We want our own servo motor for builders of packaging machines. They place motors side by side along a machine, design them in once and keep them as spares for years, so faces and wiring must suit what they already have. It's a three-phase AC servo motor with a 140 mm flange, 29 N m at standstill and 3000 rpm, with a holding brake, a multiturn encoder and a terminal box. Plan on 2,000 a year.

It bolts to an IEC 60072 FF165 face: pilot 130 j6, four 11 mm holes on a 165 circle, plain shaft end 24 k6 by 50. Nothing may be wider than the flange, reach more than 470 mm behind the mounting face or stand more than 135 mm above the shaft axis. Keep it under 30 kg. The hall gets to 40 °C, and a fan isn't allowed near food. It must be IP64. The belt pulls 1,200 N at the middle of the shaft end, and we promise 20,000 hours at a mean 2000 rpm. At full speed I still want 14 N m continuously, and 80 N m for short moves. With the power off, the brake must hold the full 29 N m. It should turn smoothly at a crawl.

The customer's drive has a 560 V link, gives 25 A continuously and 90 A for peaks, and has 24 V for the brake, 8 V for a Hiperface SinCos encoder and a thermistor input. Position must survive a power cut over at least 3,000 turns. The cables are 15 mm (motor) and 9 mm (feedback), and arrive with their signal plugs on. A fitter must be able to change the encoder without opening the motor. We have the usual motor maker's shop, with machining, grinding, winding and assembly, and regular suppliers for castings, forgings, profiles, pressings, sheet metal, mouldings, powder parts, heat treatment and finishing.

The designer's answer:

**Torque without a fan**

The hard pair of demands is 29 N m at standstill and no fan. All the heat has to leave through the skin and the flange. I put that at about 280 W with the winding near 115 °C, an estimate that a heat run must confirm.

A smaller motor with a 3:1 gearhead would need only 10 N m, but it would have to turn at 9000 rpm to give 3000 at the shaft, and it would add backlash. So the rotor shaft is the output. With a 74 mm stator bore and a stack 216 long, the air gap carries 29 / (2 × π/4 × 0.074² × 0.216) = 15.6 kPa, which is modest for a self-cooled machine. Half the stack would need twice the current in wire a little over half as long, so more than twice the copper loss. That is over 500 W, and it can't get out.

I choose twelve teeth with one coil each, and eight poles. A distributed winding would span a pole pitch of 37 mm at the middle of the slots; these coils are 14 to 20 mm wide, so their ends stay short. Each coil has 24 turns of 1.5 mm wire, and each phase has two parallel paths of two coils. A tooth flux of 3.2 mWb in 48 turns gives 78 V between phases at 1000 rpm, or about 1.3 N m per ampere. Standstill torque then takes 22 A, and 3000 rpm induces 234 V, of the 396 V (560/√2) that the link can give. At 11 A a wire, with 0.16 Ω a coil warm, the copper loses 12 × 11² × 0.16 = 232 W. The brake coil adds 26 W. That makes 258 of an estimated 280, too close to call, and a rotor stopped at one phase's peak doubles the loss in its coils.

At 3000 rpm the field alternates at 200 Hz, so I take 0.35 mm sheet of M270-35A: 600 sheets at a pitch of 0.36 with film and varnish. That is 1.2 million a year, clearly work for a progressive die. Pole shoes narrow the slot mouths to 3 mm, which still passes the wire and keeps the slots' ripple out of the magnets. Liners of polyester laminate stand 3 mm out of the stack at each end, separators part the phases, and phenolic wedges shut the slots before impregnation.

**The rotor**

Forty-eight neodymium arc magnets are bonded to six sintered cores. Twelve slots and eight poles cog every 15 degrees. The poles lie 3.75 degrees beside the keyway, so turning the rear three cores end for end offsets them by 7.5, half a period, and the main ripple cancels. One press tool makes all six cores. At 3000 rpm a 20 g magnet pulls outward with about 65 N. A wound glass-fibre bandage, 0.3 thick, holds it at 8 MPa, where glass bears hundreds, and stainless rings trap the bandage's edges. The rings pass through the stator with 0.4 mm a side at assembly, and the bandage runs 0.5 from it.

The shaft is 42CrMo4, turned, with its seal track hardened and its seats ground. At the 24 mm shoulder the belt bends it with 1,200 N × 25 mm, or 22 MPa, and a 95 N m peak twists it with 35 MPa. Trebled for the sharp corner and combined, they make 193 MPa, against about 450 that this steel bears in fatigue when tempered.

**Bearings and the brake's 0.3 mm**

The belt acts 47 mm ahead of the front bearing's middle, and the bearings stand 332 mm apart. The front one carries 1,200 × 379/332 = 1,370 N, and about 40 N of rotor weight. A 6206 (19.5 kN) gives (19.5/1.41)³ = 2,650 million turns, or 22,000 hours at 2000 rpm. A 6205 (14 kN) would stop at about 8,000, so it serves only at the rear.

Which bearing is fixed matters more than usual. The permanent-magnet brake works over a 0.3 mm gap and sits at the rear. If the front bearing were fixed, the 319 mm of aluminium between it and the brake's seat would grow about 0.3 mm more than steel when 85 K warmer (319 × 11.5 × 10⁻⁶ × 85), which is the whole gap. So the rear bearing is held, by a screwed retainer outside and a circlip on the shaft, and the front one floats under a wave spring. The brake is bought, rated 36 N m. Its hub slides on a key, is set to a feeler gauge and is locked by two set screws.

**The body**

The machine's four bolts lie at 45 degrees on the 165 circle. A plain square body would cover them, so all four corners are stepped in. The section is constant for 333.5 mm, which suits an extruded 6063 profile. A casting with one degree of draft would lose 5.8 mm a side over that length, more than the 5 mm wall over the stack. The profile is sawn and bored, and its three seats are finished in one holding so that rotor and stator share an axis.

The stack is shrunk in with 0.22 mm. At 180 °C the housing opens by 0.47, enough to drop the stack in. With the housing at 105 °C and the stack at 115 °C, 0.11 is left. The peak of 95 N m needs only 0.12 MPa on that seat at a friction of 0.15, and the 0.11 gives over 2, so there is no key.

Front flange, rear shield and rear cover are gravity die cast in A356 and turned. They carry ribs, hubs and pockets that would be mostly chips if cut from solid, and 2,000 a year justifies a permanent mould. Each has a spigot with an O-ring squeezed 20 per cent. A lip seal runs on the shaft at the front.

The encoder is bought: Hiperface SinCos, 4096 turns, seated in a taper in the shaft's rear end. A sheet-steel support keeps its body from turning, with slotted ears for alignment. It passes through a 55 mm square opening in the cover, under a round lid with an O-ring of its own.

**A box that opens over finished cables**

The feedback plug is over 20 mm wide and can't pass a 9.5 mm hole, so ordinary cable glands are out. I split everything at the cables' height: a forked entry plate above, a saddle below, and a rubber seal in two halves behind them. Membranes close the seal until cables are fitted. The hood's neck is open below and stands on a tongue of the base, so once plate, saddle and seal are out, the hood lifts straight off the cables. Two bars under one screw clamp both cables on their shields.

Base and hood are pressure die cast in A380 because of their thin walls and many bosses. Entry plate and saddle are flat enough to mill from bar. A wall cast on the base parts the phases from the signals. Power leads rise to a four-way terminal block, and brake, encoder and thermistor leads to a small passive board. The earth screw runs through a bare boss into a bare land of the housing, and serrated washers on bare seats earth the hood and shield.

**Putting it together**

The stator is wound, impregnated and shrunk in, and the front flange closes the front. Bearing, retainer and brake body go into the rear shield in the open. That group is pressed on the shaft, where the brake's gap can still be reached. The magnets pull hard across a 0.4 mm clearance, so the rotor enters from behind between a guide bar in the shaft's centre thread and a tailstock. Cover, encoder and box follow. In service, four screws free the lid and three more the encoder, which comes out backward; the new one is aligned with the winding through the same opening.

**Check against the brief**

- 29 N m at standstill: the current is right at 22 A of 25; the temperature in a 40 °C hall, between running neighbours, is to be tested; if it's too high, the stack must grow.
- 3000 rpm: met on voltage, with 234 V induced and an estimated 290 V at peak torque, of 396 V.
- 14 N m at full speed: I expect 16; to be tested. Iron loss takes most of the rest, the penalty of having no fan.
- 80 N m peak: I expect 95 at 77 A of 90; to be tested.
- Brake: met cold by its rating, 36 N m against 29; its hold when hot is to be tested, and the maker must guarantee 29 at 105 °C.
- Belt load and life: not shown yet. Bearing fatigue gives 22,000 hours by calculation, but that leaves only 3 per cent spare in load, and any sideways pull of the magnets comes out of it. That pull must be worked out, and a 6306 fitted if it takes more. At 105 °C the bearings also need high-temperature grease and FKM seals, not yet specified; the life of the bearings' grease in a hot motor and of the lip seal is to be tested.
- Mounting face and shaft end: met, with pilot 130, four 11 mm holes on 165 and shaft 24 by 50.
- Room: met by the motor itself. The flange is 140 wide, the entry screws' heads end 422.5 behind the face, and the hood stands 119 above the axis. But the 15 mm cable leaves backward and, bent to four diameters, reaches 418.5 + 60 + 7.5 = 486; if the buyer counts it in the 470, the entry must turn.
- Mass: estimated at 27 kg against 30; to be weighed.
- IP64: to be tested, above all at the foam gaskets and the split cable seal.
- Position over 3,000 turns: met, 4096.
- Drive supplies and thermistor input: met, with a 24 V brake, an encoder for 7 to 12 V and PTC thermistors.
- Encoder change: met for the way out through the lid's opening; reaching the encoder's own plug through it is to be tested.
- Plugged cables: met for the way in; whether the plugs fit the board's 8-way XH and 4-way 3.5 mm headers must be asked of the buyer.
- Smooth crawl: to be tested.
- 2,000 a year: the processes suit it; the line's rate is to be tested.

Three weak spots remain. The terminal block is rated 41 A, so the 77 A peaks must stay short. At peak current a small part of each magnet comes near its demagnetising limit at 130 °C, so the drive's current limit must be set to 77 A. And one screw clamps both cables, so an odd pair of diameters tilts the bar; a second screw must cure that.

design.py (build123d, millimetres) builds the pieces and their assembly, and ends with product, the parts list, where each made piece names the folder of its shop programs. Its other words: bodies: what moves as one, the first standing still; joins: how the copies of a body hold; joints: a tree, each at 0 in the pose drawn; flexible: thin and springy; cables: drawn only; order: each copy with the way it comes from, and how far; show: about six seconds of the product at work; stands: false if it is held, hung or bolted down; mounted: what a wall, door or bench holds; part_of: the larger machine; in_place: wound, tied or threaded where it sits; yearly: how many are made in a year; spec: the ratings, loads, sizes and flows of such a product; drives: what moves each axis; tools: tool points with their payload. Part 1 of 3:

FILE: design.py
"""Three-phase AC servo motor, 140 mm flange, 29 N m, 3000 rpm, with holding brake, multiturn encoder and terminal box."""
from math import cos, radians, sin, tan

from build123d import *


# Pieces on the motor's axis are built along their own z, which is 0 at the mounting face and negative toward the rear; y is up.
AXIS_HEIGHT = 70
CAST_DRAFT, DIE_DRAFT, CORE_DRAFT = 2, 1.2, 2.5
LEAD_IN = 0.5
# Metric screws: pitch, tap drill, clearance hole, head diameter, key size
METRIC = {3: (0.5, 2.5, 3.4, 5.5, 2.5), 4: (0.7, 3.3, 4.5, 7, 3), 5: (0.8, 4.2, 5.5, 8.5, 4), 6: (1, 5, 6.6, 10, 5), 8: (1.25, 6.8, 9, 13, 6)}

# Section of housing, rear shield and rear cover
BODY, FLAT, RECESS_FLOOR, EDGE_CHAMFER = 135, 86, 54, 2.5
HOUSING_FRONT, HOUSING_REAR, SHIELD_REAR, COVER_REAR = -13.5, -347, -395, -407
TIE_PCD, COVER_SCREW_ANGLE, SHIELD_SCREW_ANGLE = 142, 30, 60
TIE_BORE, TIE_BORE_DEPTH, TIE_TAP_DEPTH = 9.5, 5.5, 15
DOWEL_D, DOWEL_LENGTH, DOWEL_DEPTH, DOWEL_PCD, DOWEL_ANGLE, DOWEL_PLAY = 4, 10, 6, 137, 23, 0.1
SPIGOT_SEAT, SPIGOT_D, SPIGOT_LENGTH, SEAT_DEPTH = 128, 127.95, 7.5, 8
RING_GROOVE_D, RING_GROOVE_WIDTH, RING_GROOVE_AT = 124.8, 2.65, 2.5
SPIGOT_RING = 124, 2  # O-ring: bore, cord; squeezed 20 %
STATOR_STOP_D, STATOR_SEAT, STATOR_SEAT_END, REAR_BORE = 124.2, 125, -268, 125.6
# The stack is shrunk into the housing at 180 C, which opens it by 0.47. With the housing at 105 C and the stack at 115 C, 0.11 of the fit is left and holds over 2000 N m.
SHRINK_FIT = 0.22

# Front flange: IEC 60072 FF165, with a 130 j6 pilot
FLANGE, FLANGE_THICK, FLANGE_CORNER_D, BLEND_R = 140, 11, 190, 2
BOLT_PCD, BOLT_HOLE, SPOT_D, SPOT_DEPTH = 165, 11, 19, 0.5
PILOT_D, PILOT_HEIGHT, PILOT_INSIDE, PILOT_FLOOR = 130, 3.5, 116, -1.5  # a hub on the shaft's shoulder runs clear of the floor
FLANGE_SCREW_BORE, FLANGE_SCREW_SEAT, FLANGE_TAP_DEPTH = 10.5, -6.5, 15
FLANGE_FLOOR, FLANGE_POCKET_D, FRONT_HUB_D, FRONT_HUB_END, FLANGE_RIBS, RIB = -8, 112, 76, -31, 6, 5
SEAL_D, SEAL_OVERSIZE, SEAL_WIDTH, SEAL_FLOOR, SEAL_WEB_BORE = 47, 0.2, 7, -9, 38  # DIN 3760 AS 30 x 47 x 7
WAVE_FLOOR, WAVE_OUT, WAVE_IN, WAVE_STRIP, WAVE_SQUEEZE, WAVES = -11, 61, 52, 0.6, 0.2, 4

# Bearings: bore, outside, width, shoulder of the inner ring, shoulder of the outer ring
FRONT_BEARING, FRONT_BEARING_AT = (30, 62, 16, 40.3, 51.7), -30  # 6206, floating
REAR_BEARING, REAR_BEARING_AT = (25, 52, 15, 33.6, 43.4), -361.5  # 6205, fixed
FRONT_SEAT_D, REAR_SEAT_D = 62.01, 52.01  # H6

# Rear shield
BRAKE_FACE, BRAKE_PILOT_D, RETAINER_SEAT_D, SHIELD_FLOOR, SHIELD_ROOM_D = -341, 106.1, 77, -350, 118
REAR_HUB_D, REAR_HUB_END, REAR_HUB_BORE, SHIELD_RIB_END = 80, -367.5, 45, -360
RETAINER_D, RETAINER_THICK, RETAINER_PCD, RETAINER_TAP_DEPTH, BRAKE_PCD = 76, 4.76, 64, 9, 94
BEARING_PROUD = 0.25  # the outer ring stands out of its seat, so that the retainer clamps it
POST_D, POST_PCD, POST_TAP_DEPTH = 9, 60, 9
BRAKE_SCREW_SEAT, BRAKE_SCREW_SPOT = -349.5, 10

# Rear cover and encoder lid
LID_D, LID_THICK, LID_EDGE, LID_SEAT_D, LID_SCREW_PCD = 80, 3.42, 0.3, 80.6, 68
COVER_OPENING, OPENING_R = 55, 8.5  # a square between the lid's screws; its corners pass the encoder's plug and the support's ears
COVER_BOSS_D, COVER_FLOOR, COVER_POCKET_D, COVER_EDGE = 82, -399, 113, 0.8
PRY_AT, PRY_WIDTH, PRY_DEPTH, PRY_REACH = -27, 9.525, 1.5, 6  # a notch under the cover's seam, for a screwdriver
LID_RING_BORE, LID_RING_CORD, LID_GROOVE_AT, LID_GROOVE_WIDTH, LID_GROOVE_DEPTH, LID_TAP_DEPTH = 69, 1.5, 2.4, 2, 1.15, 8
COUNTERSINK_D = 9

# Stator: 12 teeth with pole shoes, each with a coil of 24 turns of round wire
STACK_FRONT, STACK_LENGTH, SHEET = -46, 216, 0.35
SHEET_PITCH = SHEET + 0.01  # with the insulating film and the bonding varnish
LAMINATIONS, STACK_D = round(STACK_LENGTH / SHEET_PITCH), STATOR_SEAT + SHRINK_FIT
STATOR_BORE, TEETH, TOOTH, SLOT_BOTTOM, SLOT_R = 74, 12, 11.5, 56, 0.6
SLOT_MOUTH, SHOE_TIP, SHOE_ROOT, STACK_NOTCH = 3, 38, 39.2, (1.5, 4)  # the shoe's underside, from the axis; notch: deep, wide
WEDGE_BACK, WEDGE_WIDTH, WEDGE_PLAY = 39.9, 8.4, 0.05
LINER, LINER_SHORT, LINER_OVERHANG, RESIN_FILM = 0.25, 0.3, 3, 0.03  # the liner's lips end just short of the slot's mouth
WIRE, ENAMELLED, WIRE_PITCH = 1.5, 1.57, 1.6  # bare, and as drawn over its enamel
LAYERS, COIL_R, COIL_TOP, COIL_TAIL = (9, 8, 7), 7, 54.9, 17  # the first layer stands 0.2 off the liner
COIL_STRAIGHT = STACK_LENGTH + 2 * LINER_OVERHANG
SEPARATOR_OVERHANG = 15
PTC_SIZE, PTC_TEETH = (2, 5, 12), (4, 5, 6)  # one thermistor on each phase

# Rotor: 8 poles in 6 rows; the rear three rows are turned against the front three
POLES, ROWS, SKEW = 8, 6, 7.5
ROW_LENGTH = STACK_LENGTH / ROWS
CORE_D, CORE_BORE, CORE_RIB_WIDE, CORE_RIB_HIGH = 64.4, 38, 2.2, 0.8
CORE_KEY, CORE_KEY_DEPTH, CORE_KEYWAY, CORE_KEYWAY_TO = (90, 10, 8), 5, 10.1, 22.3  # DIN 6885 A: long, wide, high; one key clocks three cores
CORE_NOTCH, CORE_NOTCH_TO = 6, 20.3  # opposite the keyway, it balances what the keys leave empty
MAGNET_THICK, MAGNET_EDGE, MAGNET_ARC, MAGNET_GAP = 4, 1.6, 40, 0.2
BANDAGE = 0.3
PLATE_WEB, PLATE_LENGTH, PLATE_RIM_D, PLATE_RIM_BORE, PLATE_NECK, PLATE_BORE = 4, 10, 70.6, 62, 2, 37.96
ROTOR_RING_D, ROTOR_RING_LENGTH, ROTOR_RING_LIP, ROTOR_RING_BORE = 73.2, 8, 1, 67

# Shaft: IEC 60072 end 24 k6 x 50, plain, with a DIN 332 centre thread M8
SHAFT_END_D, SHAFT_END_LENGTH, CENTRE_THREAD, CENTRE_DEPTH, CENTRE_MOUTH = 24, 50, 8, 19, 12
FRONT_JOURNAL_D, ABUTMENT_D, COLLAR_D, COLLAR_FRONT = 30.01, 37, 44, -36
CORE_SEAT_D, BRAKE_SEAT_D, REAR_JOURNAL_D, BRAKE_SHOULDER, SHAFT_REAR = 38.02, 29.99, 25.01, -281.5, -369
BRAKE_KEY, BRAKE_KEY_DEPTH, BRAKE_KEY_AT = (36, 8, 7), 4, -302  # DIN 6885 A: long, wide, high
ROTOR_CLIP, BEARING_CLIP = (36, 1.75, 1.85, 44.4), (23.9, 1.2, 1.3, 29.9)  # DIN 471: groove, thickness, groove width, outside
ROTOR_CLIP_PLAY = 0.7  # for the sum of the six cores
TAPER_D, TAPER_TIP_D, TAPER_DEPTH, TAPER_TAP_DEPTH = 9.5, 6.5, 9, 20  # 1 : 3

# Brake, drawn released
BRAKE_D, BRAKE_STEP_D, BRAKE_STEP, BRAKE_BORE, BRAKE_POLE_FACE, BRAKE_GAP = 106, 98, -329, 46, -305, 0.3
ARMATURE_D, ARMATURE_BORE, ARMATURE_THICK, BRAKE_SPRING = 96, 56, 5.5, 0.5
BRAKE_HUB_FRONT, BRAKE_HUB_REAR, BRAKE_HUB_D, BRAKE_FLANGE_FRONT, BRAKE_FLANGE_D, BRAKE_RIVET_PCD = -283, -323, 44, -293, 84, 70
HUB_SCREW_AT, HUB_SCREW_LENGTH = -288, 6  # the hub slides on its key: it is set to a feeler gauge and locked by two set screws
BRAKE_COIL, BRAKE_TAP_DEPTH = (62, 84, -331, -310), 9  # coil: bore, outside, from, to
BRAKE_LEAD_R, BRAKE_LEAD_ANGLE, BRAKE_LEAD_HOLE = 44, 112.5, 6  # the leads leave backward, through the shield
GUARD_D, GUARD_WALL, GUARD_FRONT = 101.6, 1.75, -291  # an insulating sleeve keeps the stator's leads off the armature

# Encoder and its torque support
ENCODER_D, ENCODER_FRONT, ENCODER_REAR, ENCODER_SHAFT_D, ENCODER_SCREW_SEAT, ENCODER_PCD, ENCODER_PLUG_AT = 50, -374, -401, 12, -396, 42, -379
ENCODER_BOSS_D, ENCODER_BOSS, ENCODER_SCREW_ANGLE = 7, 1, 25  # the angle is taken from the support's links
SUPPORT_THICK, SUPPORT_TURN, SUPPORT_LINKS, SUPPORT_BAR, SUPPORT_RING = 1.21, -45, (1.8, 2.4), 6, (14, 29)  # links: to the encoder, to the posts; ring: bore, outside
SUPPORT_EAR, SUPPORT_SLOT_ARC, SUPPORT_R = 7.4, 10, 0.8

# The terminal box's pieces lie as in the product; x is 0 at the rear end of the base, z is 0 on the housing's top face.
BOX_AT, BOX_LENGTH, BOX_WIDTH, BOX_CORNER_R = -398, 121, 76, 1.5
GASKET, GASKET_SQUEEZED = 2, 1.3  # closed-cell foam, squeezed 35 %
PAD_D, PAD_PLAY, SKIM = 7, 0.4, 0.3  # pads round the screws stop the squeeze; they and the screws' seats are skimmed and left bare
SEAT_D, LOCK_WASHER_D = 9, 8  # serrated washers under the screws earth base and hood
FOOT_TOP, FOOT_INSET, BASE_TOP, BASE_FLOOR = 4.5, 2, 10.2, 4.4
HOOD_BOTTOM = BASE_TOP + GASKET_SQUEEZED
RIM_TOP, WAIST_Z, WAIST_WIDTH, ROOF, CROWN, CROWN_WIDTH, BEVEL_ANGLE = 17.5, 28.5, 70, 48, 51.5, 48, 38
NECK_END, NECK_BEVEL, CROWN_END, CROWN_RAMP, NOSE_START, NOSE_ANGLE = -12.5, 5.5, 18, 4, 91, 30
HOOD_SCREW_X, HOOD_SCREW_Y, POCKET_R, HOOD_WALL = (7, 115.5), 32.5, 5.5, 3
BADGE_AT, BADGE_LENGTH, BADGE_WIDTH, BADGE_DEPTH = 49.5, 40, 25, 0.8
ROOM_WIDTH, ROOM_END_WIDTH, ROOM_SHOULDERS, ROOM_END_WALL, ROOM_R = 65, 49, (15, 107.5), 5, 2
TUNNEL_WIDTH, TUNNEL_Z, CABLE_SEAL_LEDGE, CABLE_SEAL, CABLE_SEAL_SEAT, CABLE_GRIP = 48.5, (16, 45), 2.5, 4, 3.3, 1
# The neck is open below and stands on a tongue of the base, so that the hood lifts straight off the clamped cables
TONGUE_WIDTH, TONGUE_BOTTOM, SILL_WIDTH, SILL_THICK = 59, 7, 46.6, 2.5
MEMBRANE, SEAL_NIP = 1, 0.4  # a membrane shuts each opening until a cable is fitted; the seal's halves press on each other
CLAMP_AT, CLAMP_SPLIT, CLAMP_WIDTH, CLAMP_THICK, CLAMP_BACK, CLAMP_MIDDLE, CLAMP_POST_D = (11, -4.4), 33.5, 43, 7.94, 9.5, 8, 8
ENTRY_THICK, ENTRY_LAP, ENTRY_SPLIT, SADDLE_WIDTH, WING_TOP, ENTRY_PLAY, ENTRY_R = 8, 4, 35.5, 54.5, 45, 0.2, 1.7
ENTRY_SCREW_Y, ENTRY_SCREW_Z, ENTRY_TAP_DEPTH = 31.7, (21.7, 39), 9.1
ENTRIES = [(12.5, 16), (-18, 9.5)]  # y and diameter: motor cable, feedback cable
BASE_SCREW_X, BASE_SCREW_Y, BASE_TAP_DEPTH, HOOD_TAP_DEPTH, CLAMP_TAP_DEPTH = (22, 90), 27.5, 7.1, 7.1, 15.5
# An earthed wall parts the box: phases and earth on the motor cable's side, encoder, brake and thermistors on the other
WALL_Y, WALL_X, WALL_TOP, WALL_THICK = -6.5, (24, 112), 38, 2
PHASE_HOLE, ENCODER_HOLE, PTC_HOLE = (101, 8), (32, -16), (107, -16)  # the brake's leads rise with the encoder's
LEAD_HOLE_D, LEAD_WAY_D, SIGNAL_HOLE_D, SIGNAL_WAY_D, WAY_DEPTH = 19.05, 20.5, 12.7, 14, 16  # in the base, in the body
BUSH_PLAY, BUSH_WALL, BUSH_LIP, BUSH_HEAD, BUSH_LENGTH, BUSH_BARB = 0.15, 1.5, 0.85, 1.6, 8.7, 0.5  # snap bushes for 3/4 and 1/2 inch holes
BOSS_D, BOSS_TAP_DEPTH = 7, 6
EARTH_AT, EARTH_BOSS_D, EARTH_TOP = (101, 27.5), 8.5, 12.5  # the earth screw runs through its boss into the housing
LUG_THICK, WASHER_THICK = 0.8, 0.5
BOARD_AT, BOARD_LENGTH, BOARD_WIDTH, BOARD_THICK, BOARD_R, BOARD_SCREWS = (70, -20.5), 58, 22, 1.6, 2, 50
BLOCK_AT, BLOCK_LENGTH, BLOCK_PITCH, BLOCK_WAYS, BLOCK_HEIGHT, BLOCK_SCREWS, BLOCK_FOOT, BLOCK_WIRE_Z = (64, 13.5), 18, 8.2, 4, 22, 25, 3.5, 10
# Connectors on the board, whose y runs along the box; all are plugged from above: middle (x, y), length along y, width, height, ways, pitch
SOCKETS = {"encoder": ((-3.5, -9.3), 17.9, 4.5, 6, 8, 2), "feedback": ((5.5, -9.3), 22.4, 5.8, 7, 8, 2.5), "field": ((-6.2, 12), 15.4, 7.25, 9.2, 4, 3.5),
           "brake": ((6.7, 8.2), 7.4, 5.8, 7, 2, 2.5), "sensor": ((6.7, 17.2), 5.9, 4.5, 6, 2, 2)}

UP = (Align.CENTER, Align.CENTER, Align.MIN)
DOWN = (Align.CENTER, Align.CENTER, Align.MAX)


def polar(radius, angle):
    return radius * cos(radians(angle)), radius * sin(radians(angle))


def bolt_circle(pcd, angle, count=4):
    return [polar(pcd / 2, angle + k * 360 / count) for k in range(count)]


def both_sides(xs, y):
    return [(x, side * y) for x in xs for side in (1, -1)]


COVER_SCREWS, SHIELD_SCREWS = bolt_circle(TIE_PCD, COVER_SCREW_ANGLE), bolt_circle(TIE_PCD, SHIELD_SCREW_ANGLE)
FLANGE_SCREWS, BOLTS, LID_SCREWS = COVER_SCREWS, bolt_circle(BOLT_PCD, 45), bolt_circle(LID_SCREW_PCD, 45)
RETAINER_SCREWS, BRAKE_SCREWS = bolt_circle(RETAINER_PCD, 45), bolt_circle(BRAKE_PCD, 45)
POSTS, ENCODER_SCREWS = bolt_circle(POST_PCD, 0, 2), bolt_circle(ENCODER_PCD, SUPPORT_TURN + ENCODER_SCREW_ANGLE, 2)
CLAMP_SEAT = CLAMP_SPLIT - CLAMP_MIDDLE
DOWEL, BRAKE_DOWEL, BRAKE_LEADS = polar(DOWEL_PCD / 2, DOWEL_ANGLE), (BRAKE_PCD / 2, 0), polar(BRAKE_LEAD_R, BRAKE_LEAD_ANGLE)
HOOD_SCREWS, BASE_SCREWS = both_sides(HOOD_SCREW_X, HOOD_SCREW_Y), both_sides(BASE_SCREW_X, BASE_SCREW_Y)
BOARD_HOLES = both_sides([0], BOARD_SCREWS / 2)
BOARD_BOSSES, BLOCK_BOSSES = ([(x + side * apart / 2, y) for side in (1, -1)] for (x, y), apart in ((BOARD_AT, BOARD_SCREWS), (BLOCK_AT, BLOCK_SCREWS)))
ENTRY_SCREWS = [(y, z) for z, y in both_sides(ENTRY_SCREW_Z, ENTRY_SCREW_Y)]
POST_END = ENCODER_FRONT + SUPPORT_THICK
RETAINER_AT = REAR_BEARING_AT + REAR_BEARING[2]
RETAINER_FLOOR = RETAINER_AT - BEARING_PROUD
LID_FLOOR = COVER_REAR + LID_THICK
ROTOR_REAR = STACK_FRONT - STACK_LENGTH
ROTOR_CLIP_AT = ROTOR_REAR - PLATE_WEB - ROTOR_CLIP_PLAY
# Each key of the shaft: sizes, depth of its keyway, diameter of its seat, middle
KEYS = [(BRAKE_KEY, BRAKE_KEY_DEPTH, BRAKE_SEAT_D, BRAKE_KEY_AT), *[(CORE_KEY, CORE_KEY_DEPTH, CORE_SEAT_D, STACK_FRONT - share * STACK_LENGTH) for share in (0.25, 0.75)]]
BASE_SEAT, HOOD_SEAT, SEAL_FACE = BASE_FLOOR - SKIM, RIM_TOP - SKIM, NECK_END + CABLE_SEAL_SEAT


def half_section(corners):
    """A closed outline of (diameter, z) corners, to be revolved about z."""
    with BuildSketch(Plane.XZ) as section:
        with BuildLine():
            Polyline([(d / 2, z) for d, z in corners], close=True)
        make_face()
    return section.sketch


def sharp_corners(wire):
    edges = wire.order_edges()
    return [wire.vertices().sort_by_distance(edge @ 0)[0] for before, edge in zip(edges[-1:] + edges[:-1], edges) if (before % 1).get_angle(edge % 0) > 1]


def drill_depth(size, depth):
    """How deep the tap drill's full diameter goes under a thread of that depth."""
    return round(depth + 2 * METRIC[size][0], 1)


def tapped_holes(size, depth, places):
    """Blind threads that go in against each place's z, with their tap drill's run-out."""
    with BuildPart() as holes:
        with Locations(*places):
            Cylinder(size / 2, depth, align=DOWN)
            Cylinder(METRIC[size][1] / 2, drill_depth(size, depth), align=DOWN)
    return holes.part


def on_face(points, z, way=1):
    """Places on the face at z that looks toward +z (way 1) or -z (way -1)."""
    return [Location((x, y, z), (0 if way > 0 else 180, 0, 0)) for x, y in points]


def on_top(points):
    """Places on the body's top face, from (x, y) of the terminal box."""
    return [Location((y, BODY / 2, BOX_AT + x), (-90, 0, 0)) for x, y in points]


def body_outline():
    """The square section with its four stepped corner recesses."""
    with BuildSketch() as outline:
        Rectangle(BODY, FLAT)
        Rectangle(FLAT, BODY)
        with PolarLocations(0, 4):
            Polygon((0, 0), (RECESS_FLOOR, FLAT / 2), (FLAT / 2, RECESS_FLOOR), align=None)
        chamfer([v for v in outline.vertices() if max(abs(v.X), abs(v.Y)) > BODY / 2 - 0.01], EDGE_CHAMFER)
    return outline.sketch


def spigot_corners(face, way):
    """A spigot with its O-ring groove, from the shoulder at face to the end of its lead-in."""
    groove = RING_GROOVE_AT + RING_GROOVE_WIDTH
    return [(d, face + way * s) for d, s in [(SPIGOT_D, 0), (SPIGOT_D, RING_GROOVE_AT), (RING_GROOVE_D, RING_GROOVE_AT), (RING_GROOVE_D, groove), (SPIGOT_D, groove),
                                             (SPIGOT_D, SPIGOT_LENGTH - LEAD_IN), (SPIGOT_D - 2 * LEAD_IN, SPIGOT_LENGTH)]]


def seat_mouth(face, way):
    """The lead-in that an O-ring passes on its way into a spigot seat."""
    return [(SPIGOT_SEAT + 2 * LEAD_IN, face), (SPIGOT_SEAT, face + way * 3 * LEAD_IN)]


def cast_pocket(inside, outside, floor, way, depth):
    """A ring-shaped pocket with draft and a rounded floor; its diameters hold at the floor."""
    lean = 2 * depth * tan(radians(CAST_DRAFT))
    with BuildPart() as pocket:
        revolve(half_section([(inside, floor), (outside, floor), (outside + lean, floor + way * depth), (inside - lean, floor + way * depth)]), Axis.Z)
        fillet(pocket.edges().filter_by(GeomType.CIRCLE).group_by(Axis.Z)[0 if way > 0 else -1], 3)
    return pocket.part


def ribs(count, angle, floor, end, inside, outside):
    """Radial ribs with draft, which stand from a floor toward -z."""
    with BuildPart() as star:
        with BuildSketch(Plane.XY.offset(end)):
            with PolarLocations((inside + outside) / 4, count, angle):
                Rectangle((outside - inside) / 2, RIB)
        extrude(amount=floor - end + 1, taper=-CAST_DRAFT)
    return star.part


# ---- Frame

HOUSING_REAR_BORE = [*seat_mouth(HOUSING_REAR, 1), (SPIGOT_SEAT, HOUSING_REAR + SEAT_DEPTH), (REAR_BORE, HOUSING_REAR + SEAT_DEPTH + 2),
                     (REAR_BORE, STATOR_SEAT_END - 2), (STATOR_SEAT, STATOR_SEAT_END)]


def make_housing():
    with BuildPart() as housing:
        extrude(Plane.XY.offset(HOUSING_FRONT) * body_outline(), HOUSING_REAR - HOUSING_FRONT)
        seat_end = HOUSING_FRONT - SEAT_DEPTH
        revolve(half_section([(0, HOUSING_FRONT), *seat_mouth(HOUSING_FRONT, -1), (SPIGOT_SEAT, seat_end), (STATOR_STOP_D, seat_end), (STATOR_STOP_D, STACK_FRONT),
                              (STATOR_SEAT, STACK_FRONT), *HOUSING_REAR_BORE[::-1], (0, HOUSING_REAR)]), Axis.Z, mode=Mode.SUBTRACT)
        add(tapped_holes(6, FLANGE_TAP_DEPTH, on_face(FLANGE_SCREWS, HOUSING_FRONT)), mode=Mode.SUBTRACT)
        add(tapped_holes(5, TIE_TAP_DEPTH, on_face(SHIELD_SCREWS, HOUSING_REAR, -1)), mode=Mode.SUBTRACT)
        with Locations(*on_face([DOWEL], HOUSING_FRONT), *on_face([DOWEL], HOUSING_REAR, -1)):
            Cylinder(DOWEL_D / 2, DOWEL_DEPTH, align=DOWN, mode=Mode.SUBTRACT)
        add(tapped_holes(4, BASE_TAP_DEPTH, on_top(BASE_SCREWS[2:])), mode=Mode.SUBTRACT)
        with Locations(*on_top([EARTH_AT])):
            Cylinder(SEAT_D / 2, SKIM, align=DOWN, mode=Mode.SUBTRACT)
        add(tapped_holes(4, BASE_TAP_DEPTH + SKIM, on_top([EARTH_AT])), mode=Mode.SUBTRACT)
        for hole, d in ((PHASE_HOLE, LEAD_WAY_D), (PTC_HOLE, SIGNAL_WAY_D)):
            with Locations(*on_top([hole])):
                Cylinder(d / 2, WAY_DEPTH, align=DOWN, mode=Mode.SUBTRACT)
    return housing.part


def flange_plate(front=0):
    """The plate as cast, with the collar that blends it into the housing."""
    with BuildPart() as plate:
        with BuildSketch(Plane.XY.offset(-FLANGE_THICK)):
            lean = FLANGE_THICK * tan(radians(DIE_DRAFT))
            Rectangle(FLANGE - 2 * lean, FLANGE - 2 * lean)
            Circle(FLANGE_CORNER_D / 2 - lean, mode=Mode.INTERSECT)
        extrude(amount=FLANGE_THICK + front, taper=-DIE_DRAFT)
        extrude(Plane.XY.offset(-FLANGE_THICK) * body_outline(), HOUSING_FRONT + FLANGE_THICK)
        fillet(plate.faces().filter_by(Plane.XY).group_by(Axis.Z)[1][0].inner_wires()[0].edges(), BLEND_R)
    return plate.part


def flange_pockets():
    with BuildPart() as pockets:
        add(cast_pocket(FRONT_HUB_D, FLANGE_POCKET_D, FLANGE_FLOOR, -1, 30))
        add(ribs(FLANGE_RIBS, 0, FLANGE_FLOOR, HOUSING_FRONT - SPIGOT_LENGTH + 2, FRONT_HUB_D - 6, FLANGE_POCKET_D + 6), mode=Mode.SUBTRACT)
    return pockets.part


PILOT_OUTSIDE = [(PILOT_D - 2 * LEAD_IN, PILOT_HEIGHT), (PILOT_D, PILOT_HEIGHT - LEAD_IN), (PILOT_D, 0)]
PILOT_RECESS = [(PILOT_INSIDE + 2 * PILOT_HEIGHT, PILOT_HEIGHT), (PILOT_INSIDE, PILOT_FLOOR)]
SEAL_SEAT = [(SEAL_D + 2 * LEAD_IN, PILOT_FLOOR), (SEAL_D, PILOT_FLOOR - 2 * LEAD_IN), (SEAL_D, SEAL_FLOOR)]
FLANGE_BEARING_SEAT = [(FRONT_SEAT_D + 2 * LEAD_IN, FRONT_HUB_END), (FRONT_SEAT_D, FRONT_HUB_END + LEAD_IN), (FRONT_SEAT_D, WAVE_FLOOR), (SEAL_WEB_BORE, WAVE_FLOOR)]


def make_flange():
    spigot_end = HOUSING_FRONT - SPIGOT_LENGTH
    with BuildPart() as flange:
        add(flange_plate())
        revolve(half_section([(0, PILOT_HEIGHT), *PILOT_OUTSIDE, (0, 0)]), Axis.Z)
        revolve(half_section([(0, HOUSING_FRONT), *spigot_corners(HOUSING_FRONT, -1), (FLANGE_POCKET_D - 10, spigot_end), (FLANGE_POCKET_D - 10, FRONT_HUB_END), (0, FRONT_HUB_END)]), Axis.Z)
        add(flange_pockets(), mode=Mode.SUBTRACT)
        revolve(half_section([(0, PILOT_HEIGHT), *PILOT_RECESS, *SEAL_SEAT, (SEAL_WEB_BORE, SEAL_FLOOR), *FLANGE_BEARING_SEAT[::-1], (0, FRONT_HUB_END)]), Axis.Z, mode=Mode.SUBTRACT)
        with Locations(*on_face(BOLTS, -FLANGE_THICK, -1)):
            CounterBoreHole(BOLT_HOLE / 2, SPOT_D / 2, SPOT_DEPTH)
        with Locations(*on_face(FLANGE_SCREWS, 0)):
            CounterBoreHole(METRIC[6][2] / 2, FLANGE_SCREW_BORE / 2, -FLANGE_SCREW_SEAT)
        with Locations(*on_face([DOWEL], HOUSING_FRONT, -1)):
            Cylinder((DOWEL_D + DOWEL_PLAY) / 2, DOWEL_DEPTH, align=DOWN, mode=Mode.SUBTRACT)
    return flange.part


def shield_room():
    """The encoder's room as cast, round the bearing hub and its ribs."""
    with BuildPart() as room:
        add(cast_pocket(REAR_HUB_D, SHIELD_ROOM_D, SHIELD_FLOOR, -1, 50))
        with Locations((0, 0, REAR_HUB_END)):
            Cylinder(REAR_HUB_D / 2 + 2, REAR_HUB_END - SHIELD_FLOOR + 50, align=DOWN)
        add(ribs(4, 0, SHIELD_FLOOR, SHIELD_RIB_END, REAR_HUB_D - 6, SHIELD_ROOM_D + 6), mode=Mode.SUBTRACT)
    return room.part


def shield_posts(stock=0):
    """They carry the encoder's torque support."""
    with BuildPart() as posts:
        with BuildSketch(Plane.XY.offset(POST_END - stock)):
            with Locations(*POSTS):
                Circle(POST_D / 2)
        extrude(amount=REAR_HUB_END - POST_END + stock, taper=-CAST_DRAFT)
    return posts.part


SHIELD_FRONT = HOUSING_REAR + SPIGOT_LENGTH
SHIELD_BORE = [(BRAKE_PILOT_D + 2 * LEAD_IN, SHIELD_FRONT), (BRAKE_PILOT_D, SHIELD_FRONT - LEAD_IN), (BRAKE_PILOT_D, BRAKE_FACE),
               (RETAINER_SEAT_D + 2 * LEAD_IN, BRAKE_FACE), (RETAINER_SEAT_D, BRAKE_FACE - LEAD_IN), (RETAINER_SEAT_D, RETAINER_FLOOR),
               (REAR_SEAT_D + 2 * LEAD_IN, RETAINER_FLOOR), (REAR_SEAT_D, RETAINER_FLOOR - LEAD_IN), (REAR_SEAT_D, REAR_BEARING_AT), (REAR_HUB_BORE, REAR_BEARING_AT), (REAR_HUB_BORE, REAR_HUB_END - 1)]


def make_shield():
    with BuildPart() as shield:
        extrude(Plane.XY.offset(HOUSING_REAR) * body_outline(), SHIELD_REAR - HOUSING_REAR)
        revolve(half_section([(0, HOUSING_REAR), *spigot_corners(HOUSING_REAR, 1), (0, SHIELD_FRONT)]), Axis.Z)
        add(shield_room(), mode=Mode.SUBTRACT)
        add(shield_posts())
        revolve(half_section([(0, SHIELD_FRONT), *SHIELD_BORE, (0, REAR_HUB_END - 1)]), Axis.Z, mode=Mode.SUBTRACT)
        revolve(half_section([(0, SHIELD_REAR), *seat_mouth(SHIELD_REAR, 1), (SPIGOT_SEAT, SHIELD_REAR + SEAT_DEPTH), (0, SHIELD_REAR + SEAT_DEPTH)]), Axis.Z, mode=Mode.SUBTRACT)
        with Locations(*on_face(SHIELD_SCREWS, SHIELD_REAR, -1)):
            CounterBoreHole(METRIC[5][2] / 2, TIE_BORE / 2, TIE_BORE_DEPTH)
        with Locations(*on_face(BRAKE_SCREWS, REAR_HUB_END, -1)):
            CounterBoreHole(METRIC[5][2] / 2, BRAKE_SCREW_SPOT / 2, BRAKE_SCREW_SEAT - REAR_HUB_END)
        add(tapped_holes(4, RETAINER_TAP_DEPTH, on_face(RETAINER_SCREWS, RETAINER_FLOOR)), mode=Mode.SUBTRACT)
        with Locations(BRAKE_LEADS):
            Hole(BRAKE_LEAD_HOLE / 2, -SHIELD_REAR)
        add(tapped_holes(5, TIE_TAP_DEPTH, on_face(COVER_SCREWS, SHIELD_REAR, -1)), mode=Mode.SUBTRACT)
        add(tapped_holes(3, POST_TAP_DEPTH, on_face(POSTS, POST_END, -1)), mode=Mode.SUBTRACT)
        add(tapped_holes(4, BASE_TAP_DEPTH, on_top(BASE_SCREWS[:2])), mode=Mode.SUBTRACT)
        with Locations(*on_face([DOWEL], HOUSING_REAR)):
            Cylinder((DOWEL_D + DOWEL_PLAY) / 2, DOWEL_DEPTH, align=DOWN, mode=Mode.SUBTRACT)
        with Locations(*on_face([DOWEL], SHIELD_REAR, -1), *on_face([BRAKE_DOWEL], BRAKE_FACE)):
            Cylinder(DOWEL_D / 2, DOWEL_DEPTH, align=DOWN, mode=Mode.SUBTRACT)
        with Locations(*on_top([ENCODER_HOLE])):
            Cylinder(SIGNAL_WAY_D / 2, WAY_DEPTH, align=DOWN, mode=Mode.SUBTRACT)
    return shield.part


def cover_pocket():
    return cast_pocket(COVER_BOSS_D, COVER_POCKET_D, COVER_FLOOR, 1, 20)


def opening_outline(grow=0):
    """The encoder's way through the cover; grown, it is the run of the lid's O-ring."""
    with BuildSketch() as outline:
        RectangleRounded(COVER_OPENING + 2 * grow, COVER_OPENING + 2 * grow, OPENING_R + grow, rotation=45)
    return outline.sketch


def make_cover():
    spigot_end = SHIELD_REAR + SPIGOT_LENGTH
    with BuildPart() as cover:
        extrude(Plane.XY.offset(SHIELD_REAR) * body_outline(), COVER_REAR - SHIELD_REAR, taper=DIE_DRAFT)
        chamfer(cover.edges().group_by(Axis.Z)[0], COVER_EDGE)
        with BuildSketch(Plane.XY.offset(SHIELD_REAR)):
            with Locations((PRY_AT, -BODY / 2)):
                SlotOverall(2 * PRY_REACH, PRY_WIDTH, rotation=90)
        extrude(amount=-PRY_DEPTH, mode=Mode.SUBTRACT)
        revolve(half_section([(0, SHIELD_REAR), *spigot_corners(SHIELD_REAR, 1), (0, spigot_end)]), Axis.Z)
        add(cover_pocket(), mode=Mode.SUBTRACT)
        with Locations((0, 0, COVER_REAR)):
            Cylinder(LID_SEAT_D / 2, LID_THICK, align=UP, mode=Mode.SUBTRACT)
        extrude(Plane.XY.offset(LID_FLOOR) * opening_outline(), spigot_end - LID_FLOOR, mode=Mode.SUBTRACT)
        with Locations(*on_face(COVER_SCREWS, COVER_REAR, -1)):
            CounterBoreHole(METRIC[5][2] / 2, TIE_BORE / 2, TIE_BORE_DEPTH)
        with BuildSketch(Plane.XY.offset(LID_FLOOR)):
            add(opening_outline(LID_GROOVE_AT + LID_GROOVE_WIDTH / 2))
            add(opening_outline(LID_GROOVE_AT - LID_GROOVE_WIDTH / 2), mode=Mode.SUBTRACT)
        extrude(amount=LID_GROOVE_DEPTH, mode=Mode.SUBTRACT)
        add(tapped_holes(4, LID_TAP_DEPTH, on_face(LID_SCREWS, LID_FLOOR, -1)), mode=Mode.SUBTRACT)
        with Locations(*on_face([DOWEL], SHIELD_REAR)):
            Cylinder((DOWEL_D + DOWEL_PLAY) / 2, DOWEL_DEPTH, align=DOWN, mode=Mode.SUBTRACT)
    return cover.part


def make_lid():
    """Its outer face is up."""
    with BuildPart() as lid:
        Cylinder(LID_D / 2, LID_THICK, align=DOWN)
        chamfer(lid.edges().filter_by(GeomType.CIRCLE), LID_EDGE)
        with Locations(*LID_SCREWS):
            CounterSinkHole(METRIC[4][2] / 2, COUNTERSINK_D / 2, counter_sink_angle=90)
    return lid.part


def make_retainer():
    with BuildPart() as retainer:
        with BuildSketch():
            Circle(RETAINER_D / 2)
            Circle(REAR_HUB_BORE / 2, mode=Mode.SUBTRACT)
        extrude(amount=RETAINER_THICK)
        with Locations(*on_face(RETAINER_SCREWS, RETAINER_THICK)):
            CounterSinkHole(METRIC[4][2] / 2, COUNTERSINK_D / 2, counter_sink_angle=90)
    return retainer.part


def make_lead_guard():
    return make_ring(GUARD_D - 2 * GUARD_WALL, GUARD_D, GUARD_FRONT - BRAKE_STEP)


def support_outline():
    """Two links run from the encoder's screws to the ends of a bar, and two more, square to them, from there to the posts."""
    screw, post = polar(ENCODER_PCD / 2, ENCODER_SCREW_ANGLE), polar(POST_PCD / 2, -SUPPORT_TURN)
    knee = Vector(screw[0], -post[1])
    slot = Edge.make_three_point_arc(*[polar(POST_PCD / 2, k * SUPPORT_SLOT_ARC / 2 - SUPPORT_TURN) for k in (-1, 0, 1)])
    with BuildSketch() as outline:
        Circle(SUPPORT_RING[1] / 2)
        SlotCenterPoint((0, 0), knee, SUPPORT_BAR)
        for turn in (0, 180):
            with Locations(Rot(0, 0, turn)):
                SlotArc(slot, SUPPORT_EAR)
                with Locations(screw):
                    Circle(ENCODER_BOSS_D / 2)
                with Locations(knee):
                    Rectangle(SUPPORT_LINKS[0], screw[1] - knee.Y, align=(Align.CENTER, Align.MIN))
                    Rectangle(post[0] + knee.X, SUPPORT_LINKS[1], align=(Align.MAX, Align.CENTER))
        fillet(sharp_corners(outline.wire()), SUPPORT_R)
        with PolarLocations(0, 2):
            SlotArc(slot, METRIC[3][2], mode=Mode.SUBTRACT)
        Circle(SUPPORT_RING[0] / 2, mode=Mode.SUBTRACT)
        with PolarLocations(ENCODER_PCD / 2, 2, ENCODER_SCREW_ANGLE):
            Circle(METRIC[3][2] / 2, mode=Mode.SUBTRACT)
    return outline.sketch


def make_torque_support():
    """Torque stretches the links: 4900 N m a radian, or 1.5 kHz with the encoder. Run-out only bends them, with 14 N for 0.05.
    The slots let the encoder be aligned with the winding."""
    with BuildPart() as support:
        extrude(support_outline(), SUPPORT_THICK)
    return support.part


# ---- Stator: a tooth lies along +x, and slot pieces are drawn about +x and turned by half a tooth pitch

HALF_PITCH = 180 / TEETH


def beside_tooth(along, across):
    """A point given along and across a tooth, as seen from the middle of the slot that follows it."""
    point = Vector(along, across).rotate(Axis.Z, -HALF_PITCH)
    return point.X, -point.Y


def mirrored(corners):
    """A whole outline from the corners of its half at +y."""
    return [(x, -y) for x, y in corners] + [(x, y) for x, y in corners[::-1] if y]


def slot_corners(start, inset=0):
    """One flank of a slot, from so far along the tooth to the flat bottom."""
    across = TOOTH / 2 + inset
    return [beside_tooth(start, across), beside_tooth((SLOT_BOTTOM - inset - across * sin(radians(HALF_PITCH))) / cos(radians(HALF_PITCH)), across)]


def liner_corners(inset):
    """One half of the liner, so far off the iron: along the shoe's underside, then along the flank to the slot's bottom."""
    tip = Vector(SHOE_TIP, SLOT_MOUTH / 2)
    shoe = (Vector(slot_corners(SHOE_ROOT)[0]) - tip).normalized()
    lip = tip + shoe * LINER_SHORT + Vector(shoe.Y, -shoe.X) * inset
    fold = shoe.get_angle(Vector(1, 0)) - HALF_PITCH
    return [(lip.X, lip.Y), *slot_corners(SHOE_ROOT + inset * tan(radians(fold / 2)), inset)]


def wedge_corners():
    """It overlaps both lips of the liner, under the shoes."""
    tip, root, _ = map(Vector, liner_corners(RESIN_FILM + LINER))
    edge = tip + (root - tip) * (WEDGE_WIDTH / 2 - tip.Y) / (root.Y - tip.Y)
    return mirrored([(tip.X + WEDGE_PLAY, tip.Y), (edge.X + WEDGE_PLAY, edge.Y), (WEDGE_BACK, edge.Y)])


def slot_outline():
    """The shoes leave a mouth that passes the wire, and keep the slots' ripple out of the magnets."""
    with BuildSketch() as slot:
        Polygon(*mirrored([(STATOR_BORE / 2 - 2, SLOT_MOUTH / 2), (SHOE_TIP, SLOT_MOUTH / 2), *slot_corners(SHOE_ROOT)]), align=None)
        fillet([v for v in slot.vertices() if v.X > STATOR_BORE / 2], SLOT_R)
    return slot.sketch


def stack_notch():
    """It clocks the sheets when they are stacked, and the stator when it is shrunk in; behind a tooth the yoke has iron to spare."""
    depth, width = STACK_NOTCH
    with BuildSketch() as notch:
        with Locations((STACK_D / 2, 0)):
            RectangleRounded(2 * depth, width, SLOT_R)
    return notch.sketch


def make_lamination():
    with BuildPart() as lamination:
        with BuildSketch():
            Circle(STACK_D / 2)
            Circle(STATOR_BORE / 2, mode=Mode.SUBTRACT)
            with PolarLocations(0, TEETH, HALF_PITCH):
                add(slot_outline(), mode=Mode.SUBTRACT)
            add(stack_notch(), mode=Mode.SUBTRACT)
        extrude(amount=SHEET)
    return lamination.part


def make_liner():
    with BuildPart() as liner:
        with BuildSketch() as film:
            outside, inside = (mirrored(liner_corners(RESIN_FILM + inset)) for inset in (0, LINER))
            Polygon(*outside, *inside[::-1], align=None)
            for corners, radius in ((inside, SLOT_R - LINER), (outside, SLOT_R)):
                fillet([film.vertices().sort_by_distance(fold)[0] for fold in corners[1:-1]], radius)
        extrude(amount=-COIL_STRAIGHT)
    return liner.part


def make_wedge():
    with BuildPart() as wedge:
        with BuildSketch():
            Polygon(*wedge_corners(), align=None)
        extrude(amount=-COIL_STRAIGHT)
    return wedge.part


def separator_outline():
    """It stands between the two phases of a slot, and on between their end turns."""
    with BuildSketch() as outline:
        Rectangle(SLOT_BOTTOM - LINER - WEDGE_BACK - 3 * RESIN_FILM, STACK_LENGTH + 2 * SEPARATOR_OVERHANG, align=(Align.MIN, Align.CENTER))
    return outline.sketch


def make_separator():
    with BuildPart() as separator:
        extrude(separator_outline(), LINER)
    return separator.part


def coil_sides():
    """Where the wire runs through the slots, in its order. The layers go in, out and in again."""
    sides, height = [], 0
    for layer, count in enumerate(LAYERS):
        across, rise = COIL_R + layer * WIRE_PITCH, WIRE_PITCH if layer % 2 else -WIRE_PITCH
        for _ in range(count):
            sides += [Vector(across, 0, height), Vector(-across, 0, height + rise)]
            height += rise
    return sides


def make_coil():
    """Round wire in three layers about z; both tails stand out at -y, where the wire also steps from layer to layer."""
    sides, half, tail_end = coil_sides(), Vector(0, COIL_STRAIGHT / 2), Vector(0, -COIL_STRAIGHT / 2 - COIL_TAIL)
    with BuildPart() as coil:
        with BuildLine() as wire:
            here = sides[0] + tail_end
            for k, (side, following) in enumerate(zip(sides, sides[1:])):
                end = -half if k % 2 else half
                Line(here, side + end)
                here = following + end
                TangentArc(side + end, here, tangent=end)
            Line(here, sides[-1] + tail_end)
        with BuildSketch(Plane(sides[0] + tail_end, z_dir=(0, 1, 0))):
            Circle(ENAMELLED / 2)
        sweep(path=wire.wire())
    return coil.part


def make_thermistor():
    with BuildPart() as thermistor:
        Box(*PTC_SIZE, align=(Align.MIN, Align.CENTER, Align.MAX))
    return thermistor.part


# ---- Rotor

def shaft_corners():
    """The turned outline from the drive end to the rear end, without the circlip grooves."""
    collar_rear = STACK_FRONT + PLATE_WEB
    return [(SHAFT_END_D - 2, SHAFT_END_LENGTH), (SHAFT_END_D, SHAFT_END_LENGTH - 1), (SHAFT_END_D, 0), (FRONT_JOURNAL_D - 2 * LEAD_IN, 0), (FRONT_JOURNAL_D, -2 * LEAD_IN),
            (FRONT_JOURNAL_D, FRONT_BEARING_AT), (ABUTMENT_D, FRONT_BEARING_AT), (ABUTMENT_D, COLLAR_FRONT), (COLLAR_D, COLLAR_FRONT), (COLLAR_D, collar_rear),
            (CORE_SEAT_D, collar_rear), (CORE_SEAT_D, ROTOR_REAR - PLATE_LENGTH), (ABUTMENT_D, ROTOR_REAR - PLATE_LENGTH - 2), (ABUTMENT_D, BRAKE_SHOULDER),
            (BRAKE_SEAT_D, BRAKE_SHOULDER), (BRAKE_SEAT_D, RETAINER_AT + LEAD_IN / 2), (BRAKE_SEAT_D - LEAD_IN, RETAINER_AT), (REAR_JOURNAL_D, RETAINER_AT),
            (REAR_JOURNAL_D, SHAFT_REAR + 1), (REAR_JOURNAL_D - 2, SHAFT_REAR)]


def key_place(depth, seat, middle):
    return Location(Plane((0, seat / 2 - depth, middle), x_dir=(0, 0, 1), z_dir=(0, 1, 0)))


def make_shaft():
    with BuildPart() as shaft:
        revolve(half_section([(0, SHAFT_END_LENGTH), *shaft_corners(), (TAPER_D, SHAFT_REAR), (TAPER_TIP_D, SHAFT_REAR + TAPER_DEPTH), (0, SHAFT_REAR + TAPER_DEPTH)]), Axis.Z)
        for (groove, _, width, outside), z in ((ROTOR_CLIP, ROTOR_CLIP_AT), (BEARING_CLIP, REAR_BEARING_AT)):
            revolve(half_section([(groove, z), (outside, z), (outside, z - width), (groove, z - width)]), Axis.Z, mode=Mode.SUBTRACT)
        for sizes, *place in KEYS:
            with Locations(key_place(*place)):
                add(make_key(sizes), mode=Mode.SUBTRACT)
        add(tapped_holes(CENTRE_THREAD, CENTRE_DEPTH, on_face([(0, 0)], SHAFT_END_LENGTH)), mode=Mode.SUBTRACT)
        with Locations((0, 0, SHAFT_END_LENGTH)):
            CounterSinkHole(CENTRE_THREAD / 2, CENTRE_MOUTH / 2, 5, counter_sink_angle=60)
        add(tapped_holes(4, TAPER_TAP_DEPTH, on_face([(0, 0)], SHAFT_REAR, -1)), mode=Mode.SUBTRACT)
    return shaft.part


def core_outline():
    """Low ribs set the magnets' spacing and carry their torque."""
    with BuildSketch() as outline:
        Circle(CORE_D / 2)
        with PolarLocations(CORE_D / 2, POLES, 180 / POLES - SKEW / 2):
            RectangleRounded(2 * CORE_RIB_HIGH, CORE_RIB_WIDE, 0.3)
    return outline.sketch


def core_bore(stock=0):
    with BuildSketch() as bore:
        Circle(CORE_BORE / 2 - stock)
        RectangleRounded(CORE_KEYWAY, CORE_KEYWAY_TO, 0.3, align=(Align.CENTER, Align.MIN))
        RectangleRounded(CORE_NOTCH, CORE_NOTCH_TO, 0.3, align=(Align.CENTER, Align.MAX))
    return bore.sketch


def make_rotor_core(stock=0):
    """The poles lie half the skew beside the keyway, so that a core turned end for end is offset by all of it."""
    with BuildPart() as core:
        extrude(core_outline(), ROW_LENGTH / 2, both=True)
        extrude(core_bore(stock), ROW_LENGTH / 2, both=True, mode=Mode.SUBTRACT)
        with Locations(*on_face([(0, 0)], ROW_LENGTH / 2), *on_face([(0, 0)], -ROW_LENGTH / 2, -1)):
            Cone(CORE_BORE / 2, CORE_BORE / 2 + LEAD_IN, LEAD_IN, align=DOWN, mode=Mode.SUBTRACT)
    return core.part


def make_magnet():
    """Thick in the middle and thin at the edges, for a sinusoidal field."""
    seat, edge = CORE_D / 2, CORE_D / 2 + MAGNET_EDGE
    with BuildPart() as magnet:
        with BuildSketch():
            with BuildLine():
                inner = ThreePointArc(polar(seat, -MAGNET_ARC / 2), (seat, 0), polar(seat, MAGNET_ARC / 2))
                outer = ThreePointArc(polar(edge, -MAGNET_ARC / 2), (seat + MAGNET_THICK, 0), polar(edge, MAGNET_ARC / 2))
                Line(inner @ 0, outer @ 0)
                Line(inner @ 1, outer @ 1)
            make_face()
        extrude(amount=(ROW_LENGTH - MAGNET_GAP) / 2, both=True)
    return magnet.part


MAGNET_D = CORE_D + 2 * MAGNET_THICK
PLATE_OUTSIDE = [(MAGNET_D, 0), (MAGNET_D, 1), (PLATE_RIM_D, PLATE_NECK + 1), (PLATE_RIM_D, PLATE_LENGTH - LEAD_IN), (PLATE_RIM_D - 2 * LEAD_IN, PLATE_LENGTH)]
PLATE_INSIDE = [(PLATE_RIM_BORE, PLATE_LENGTH), (PLATE_RIM_BORE, PLATE_WEB), (PLATE_BORE + 2 * LEAD_IN, PLATE_WEB), (PLATE_BORE, PLATE_WEB - LEAD_IN), (PLATE_BORE, LEAD_IN), (PLATE_BORE + 2 * LEAD_IN, 0)]
RING_OUTSIDE = [(ROTOR_RING_D - 2 * LEAD_IN, 0), (ROTOR_RING_D, 3 * LEAD_IN), (ROTOR_RING_D, ROTOR_RING_LENGTH)]
RING_SEAT_D = PLATE_RIM_D + 2 * (BANDAGE + RESIN_FILM)


def make_end_plate():
    """It lies on the core at z = 0; its rim carries the bandage's edge and is drilled for balancing."""
    with BuildPart() as plate:
        revolve(half_section(PLATE_OUTSIDE + PLATE_INSIDE), Axis.Z)
    return plate.part


def make_bandage_ring():
    """Its lip lies at z = 0; it stands proud of the bandage and leads it into the stator."""
    with BuildPart() as ring:
        revolve(half_section([*RING_OUTSIDE, (RING_SEAT_D, ROTOR_RING_LENGTH), (RING_SEAT_D, ROTOR_RING_LIP), (ROTOR_RING_BORE, ROTOR_RING_LIP), (ROTOR_RING_BORE, 0)]), Axis.Z)
    return ring.part


def make_bandage():
    front = PLATE_OUTSIDE[1:4][::-1]
    inside = front + [(d, -STACK_LENGTH - z) for d, z in front[::-1]]
    with BuildPart() as bandage:
        revolve(half_section(inside + [(d + 2 * BANDAGE, z) for d, z in inside[::-1]]), Axis.Z)
    return bandage.part


# ---- Terminal box

BEVEL = tan(radians(BEVEL_ANGLE))


def side_at(z):
    """Half the width of the hood's drafted side."""
    return BOX_WIDTH / 2 - (z - HOOD_BOTTOM) * tan(radians(DIE_DRAFT))

def bevel_outline(inset=0):
    """All that lies under the roof's two bevels, seen along x."""
    top = CROWN - inset / cos(radians(BEVEL_ANGLE))
    reach = BOX_WIDTH / 2 + 5
    with BuildSketch() as outline:
        Polygon((reach, 0), (reach, top - (reach - CROWN_WIDTH / 2) * BEVEL), (0, top + CROWN_WIDTH / 2 * BEVEL), (-reach, top - (reach - CROWN_WIDTH / 2) * BEVEL), (-reach, 0), align=None)
    return outline.sketch


def roof_outline(inset=0):
    """All that lies under crown, roof and nose, seen from the side."""
    far, nose = BOX_LENGTH + 5, NOSE_START - inset * tan(radians(NOSE_ANGLE / 2))
    with BuildSketch() as outline:
        Polygon((NECK_END, 0), (far, 0), (far, ROOF - inset - (far - nose) * tan(radians(NOSE_ANGLE))), (nose, ROOF - inset), (CROWN_END + CROWN_RAMP - inset / 2, ROOF - inset),
                (CROWN_END - inset / 2, CROWN - inset), (NECK_END, CROWN - inset), align=None)
    return outline.sketch


def neck_outline():
    """The eight-sided section of the neck and of the entry plate."""
    low = HOOD_BOTTOM + NECK_BEVEL
    with BuildSketch() as outline:
        half = [(side_at(low) - NECK_BEVEL, HOOD_BOTTOM), (side_at(low), low), (side_at(CROWN), CROWN)]
        Polygon(*half, *[(-y, z) for y, z in half[::-1]], align=None)
        add(bevel_outline(), mode=Mode.INTERSECT)
    return outline.sketch


def room_outline():
    """The inside of base, gasket and hood, which steps in round the four corner screws."""
    with BuildSketch() as outline:
        with Locations((sum(ROOM_SHOULDERS) / 2, 0)):
            Rectangle(ROOM_SHOULDERS[1] - ROOM_SHOULDERS[0], ROOM_WIDTH)
        with Locations((BOX_LENGTH / 2, 0)):
            Rectangle(BOX_LENGTH - 2 * ROOM_END_WALL, ROOM_END_WIDTH)
        fillet(outline.vertices(), ROOM_R)
    return outline.sketch


def box_outline(inset=0):
    with BuildSketch() as outline:
        with Locations((BOX_LENGTH / 2, 0)):
            RectangleRounded(BOX_LENGTH - 2 * inset, BOX_WIDTH - 2 * inset, BOX_CORNER_R)
    return outline.sketch


def tunnel_outline(grow=0):
    """The cables' way through the neck, open below; grown, it is the cable seal's seat."""
    with BuildSketch() as outline:
        RectangleRounded(TUNNEL_WIDTH + 2 * grow, TUNNEL_Z[1] + grow, 4 + grow, align=(Align.CENTER, Align.MIN))
    return outline.sketch


def tongue_outline():
    with BuildSketch() as outline:
        with Locations((NECK_END, 0)):
            RectangleRounded(ROOM_END_WALL - 1 - NECK_END, TONGUE_WIDTH, BOX_CORNER_R, align=(Align.MIN, Align.CENTER))
    return outline.sketch


def hood_skin():
    """The hood's outside, as one solid."""
    with BuildPart() as skin:
        with BuildSketch(Plane.XY.offset(HOOD_BOTTOM)):
            with Locations((BOX_LENGTH, 0)):
                RectangleRounded(BOX_LENGTH - 2 * NECK_END, BOX_WIDTH, BOX_CORNER_R, align=(Align.MAX, Align.CENTER))
        extrude(amount=CROWN, taper=DIE_DRAFT)
        extrude(Plane.XZ * roof_outline(), BOX_WIDTH, both=True, mode=Mode.INTERSECT)
        extrude(Plane.YZ * bevel_outline(), 2 * BOX_LENGTH, both=True, mode=Mode.INTERSECT)
        with BuildSketch(Plane.YZ.offset(HOOD_SCREW_X[0])):
            waist_top = WAIST_WIDTH / 2 - (CROWN - WAIST_Z) * tan(radians(CAST_DRAFT))
            Polygon((side_at(RIM_TOP), RIM_TOP), (BOX_WIDTH, RIM_TOP), (BOX_WIDTH, CROWN), (waist_top, CROWN), (WAIST_WIDTH / 2, WAIST_Z), align=None)
            mirror(about=Plane.YZ)
        extrude(amount=BOX_LENGTH, mode=Mode.SUBTRACT)
        with BuildSketch(Plane.YZ):
            low = HOOD_BOTTOM + NECK_BEVEL
            Polygon((side_at(low) - NECK_BEVEL, HOOD_BOTTOM), (BOX_WIDTH, HOOD_BOTTOM), (BOX_WIDTH, low), (side_at(low), low), align=None)
            mirror(about=Plane.YZ)
        extrude(amount=NECK_END, mode=Mode.SUBTRACT)
        with BuildSketch(Plane.XY.offset(RIM_TOP)):
            for x, length in zip(HOOD_SCREW_X, (2 * POCKET_R + 0.01, 6 * POCKET_R)):
                with Locations((x - POCKET_R, HOOD_SCREW_Y - POCKET_R)):
                    RectangleRounded(length, 6 * POCKET_R, POCKET_R - 0.5, align=(Align.MIN, Align.MIN))
            mirror(about=Plane.XZ)
        extrude(amount=CROWN, taper=-DIE_DRAFT, mode=Mode.SUBTRACT)
        with BuildSketch(Plane.XY.offset(ROOF - BADGE_DEPTH)):
            with Locations((BADGE_AT, 0)):
                RectangleRounded(BADGE_LENGTH, BADGE_WIDTH, 0.8)
        extrude(amount=BADGE_DEPTH, taper=-10, mode=Mode.SUBTRACT)
    return skin.part


def hood_room():
    with BuildPart() as room:
        extrude(Plane.XY.offset(HOOD_BOTTOM) * room_outline(), CROWN - HOOD_BOTTOM, taper=CAST_DRAFT)
        extrude(Plane.XZ * roof_outline(HOOD_WALL), BOX_WIDTH, both=True, mode=Mode.INTERSECT)
        extrude(Plane.YZ * bevel_outline(HOOD_WALL), 2 * BOX_LENGTH, both=True, mode=Mode.INTERSECT)
    return room.part


def hood_tunnel():
    """What the die's slide forms: the tunnel, the seal's seat and two pockets that lighten the neck."""
    with BuildPart() as tunnel:
        extrude(Plane.YZ.offset(NECK_END) * tunnel_outline(), ROOM_END_WALL + 5 - NECK_END, taper=CORE_DRAFT)
        extrude(Plane.YZ.offset(NECK_END) * tunnel_outline(CABLE_SEAL_LEDGE), CABLE_SEAL_SEAT, taper=2 * CORE_DRAFT)
        with BuildSketch(Plane.YZ.offset(NECK_END)):
            with Locations(*[(side * ENTRY_SCREW_Y, sum(ENTRY_SCREW_Z) / 2) for side in (1, -1)]):
                RectangleRounded(7, 8, 2)
        extrude(amount=-NECK_END - 2, taper=1.5 * CORE_DRAFT)
    return tunnel.part


def make_hood():
    with BuildPart() as hood:
        add(hood_skin())
        add(hood_room(), mode=Mode.SUBTRACT)
        add(hood_tunnel(), mode=Mode.SUBTRACT)
        with Locations(*on_face(HOOD_SCREWS, RIM_TOP)):
            Cylinder(METRIC[4][2] / 2, RIM_TOP, align=DOWN, mode=Mode.SUBTRACT)
            Cylinder(SEAT_D / 2, SKIM, align=DOWN, mode=Mode.SUBTRACT)
        add(tapped_holes(4, ENTRY_TAP_DEPTH, [Location((NECK_END, y, z), (0, -90, 0)) for y, z in ENTRY_SCREWS]), mode=Mode.SUBTRACT)
    return hood.part


def box_wall():
    """It follows the hood's nose."""
    with BuildPart() as wall:
        with BuildSketch(Plane.XY.offset(WALL_TOP)):
            with Locations((sum(WALL_X) / 2, WALL_Y)):
                SlotOverall(WALL_X[1] - WALL_X[0], WALL_THICK)
        extrude(amount=BASE_FLOOR - WALL_TOP, taper=-CAST_DRAFT)
        extrude(Plane.XZ * roof_outline(HOOD_WALL + 1.5), BOX_WIDTH, both=True, mode=Mode.INTERSECT)
    return wall.part
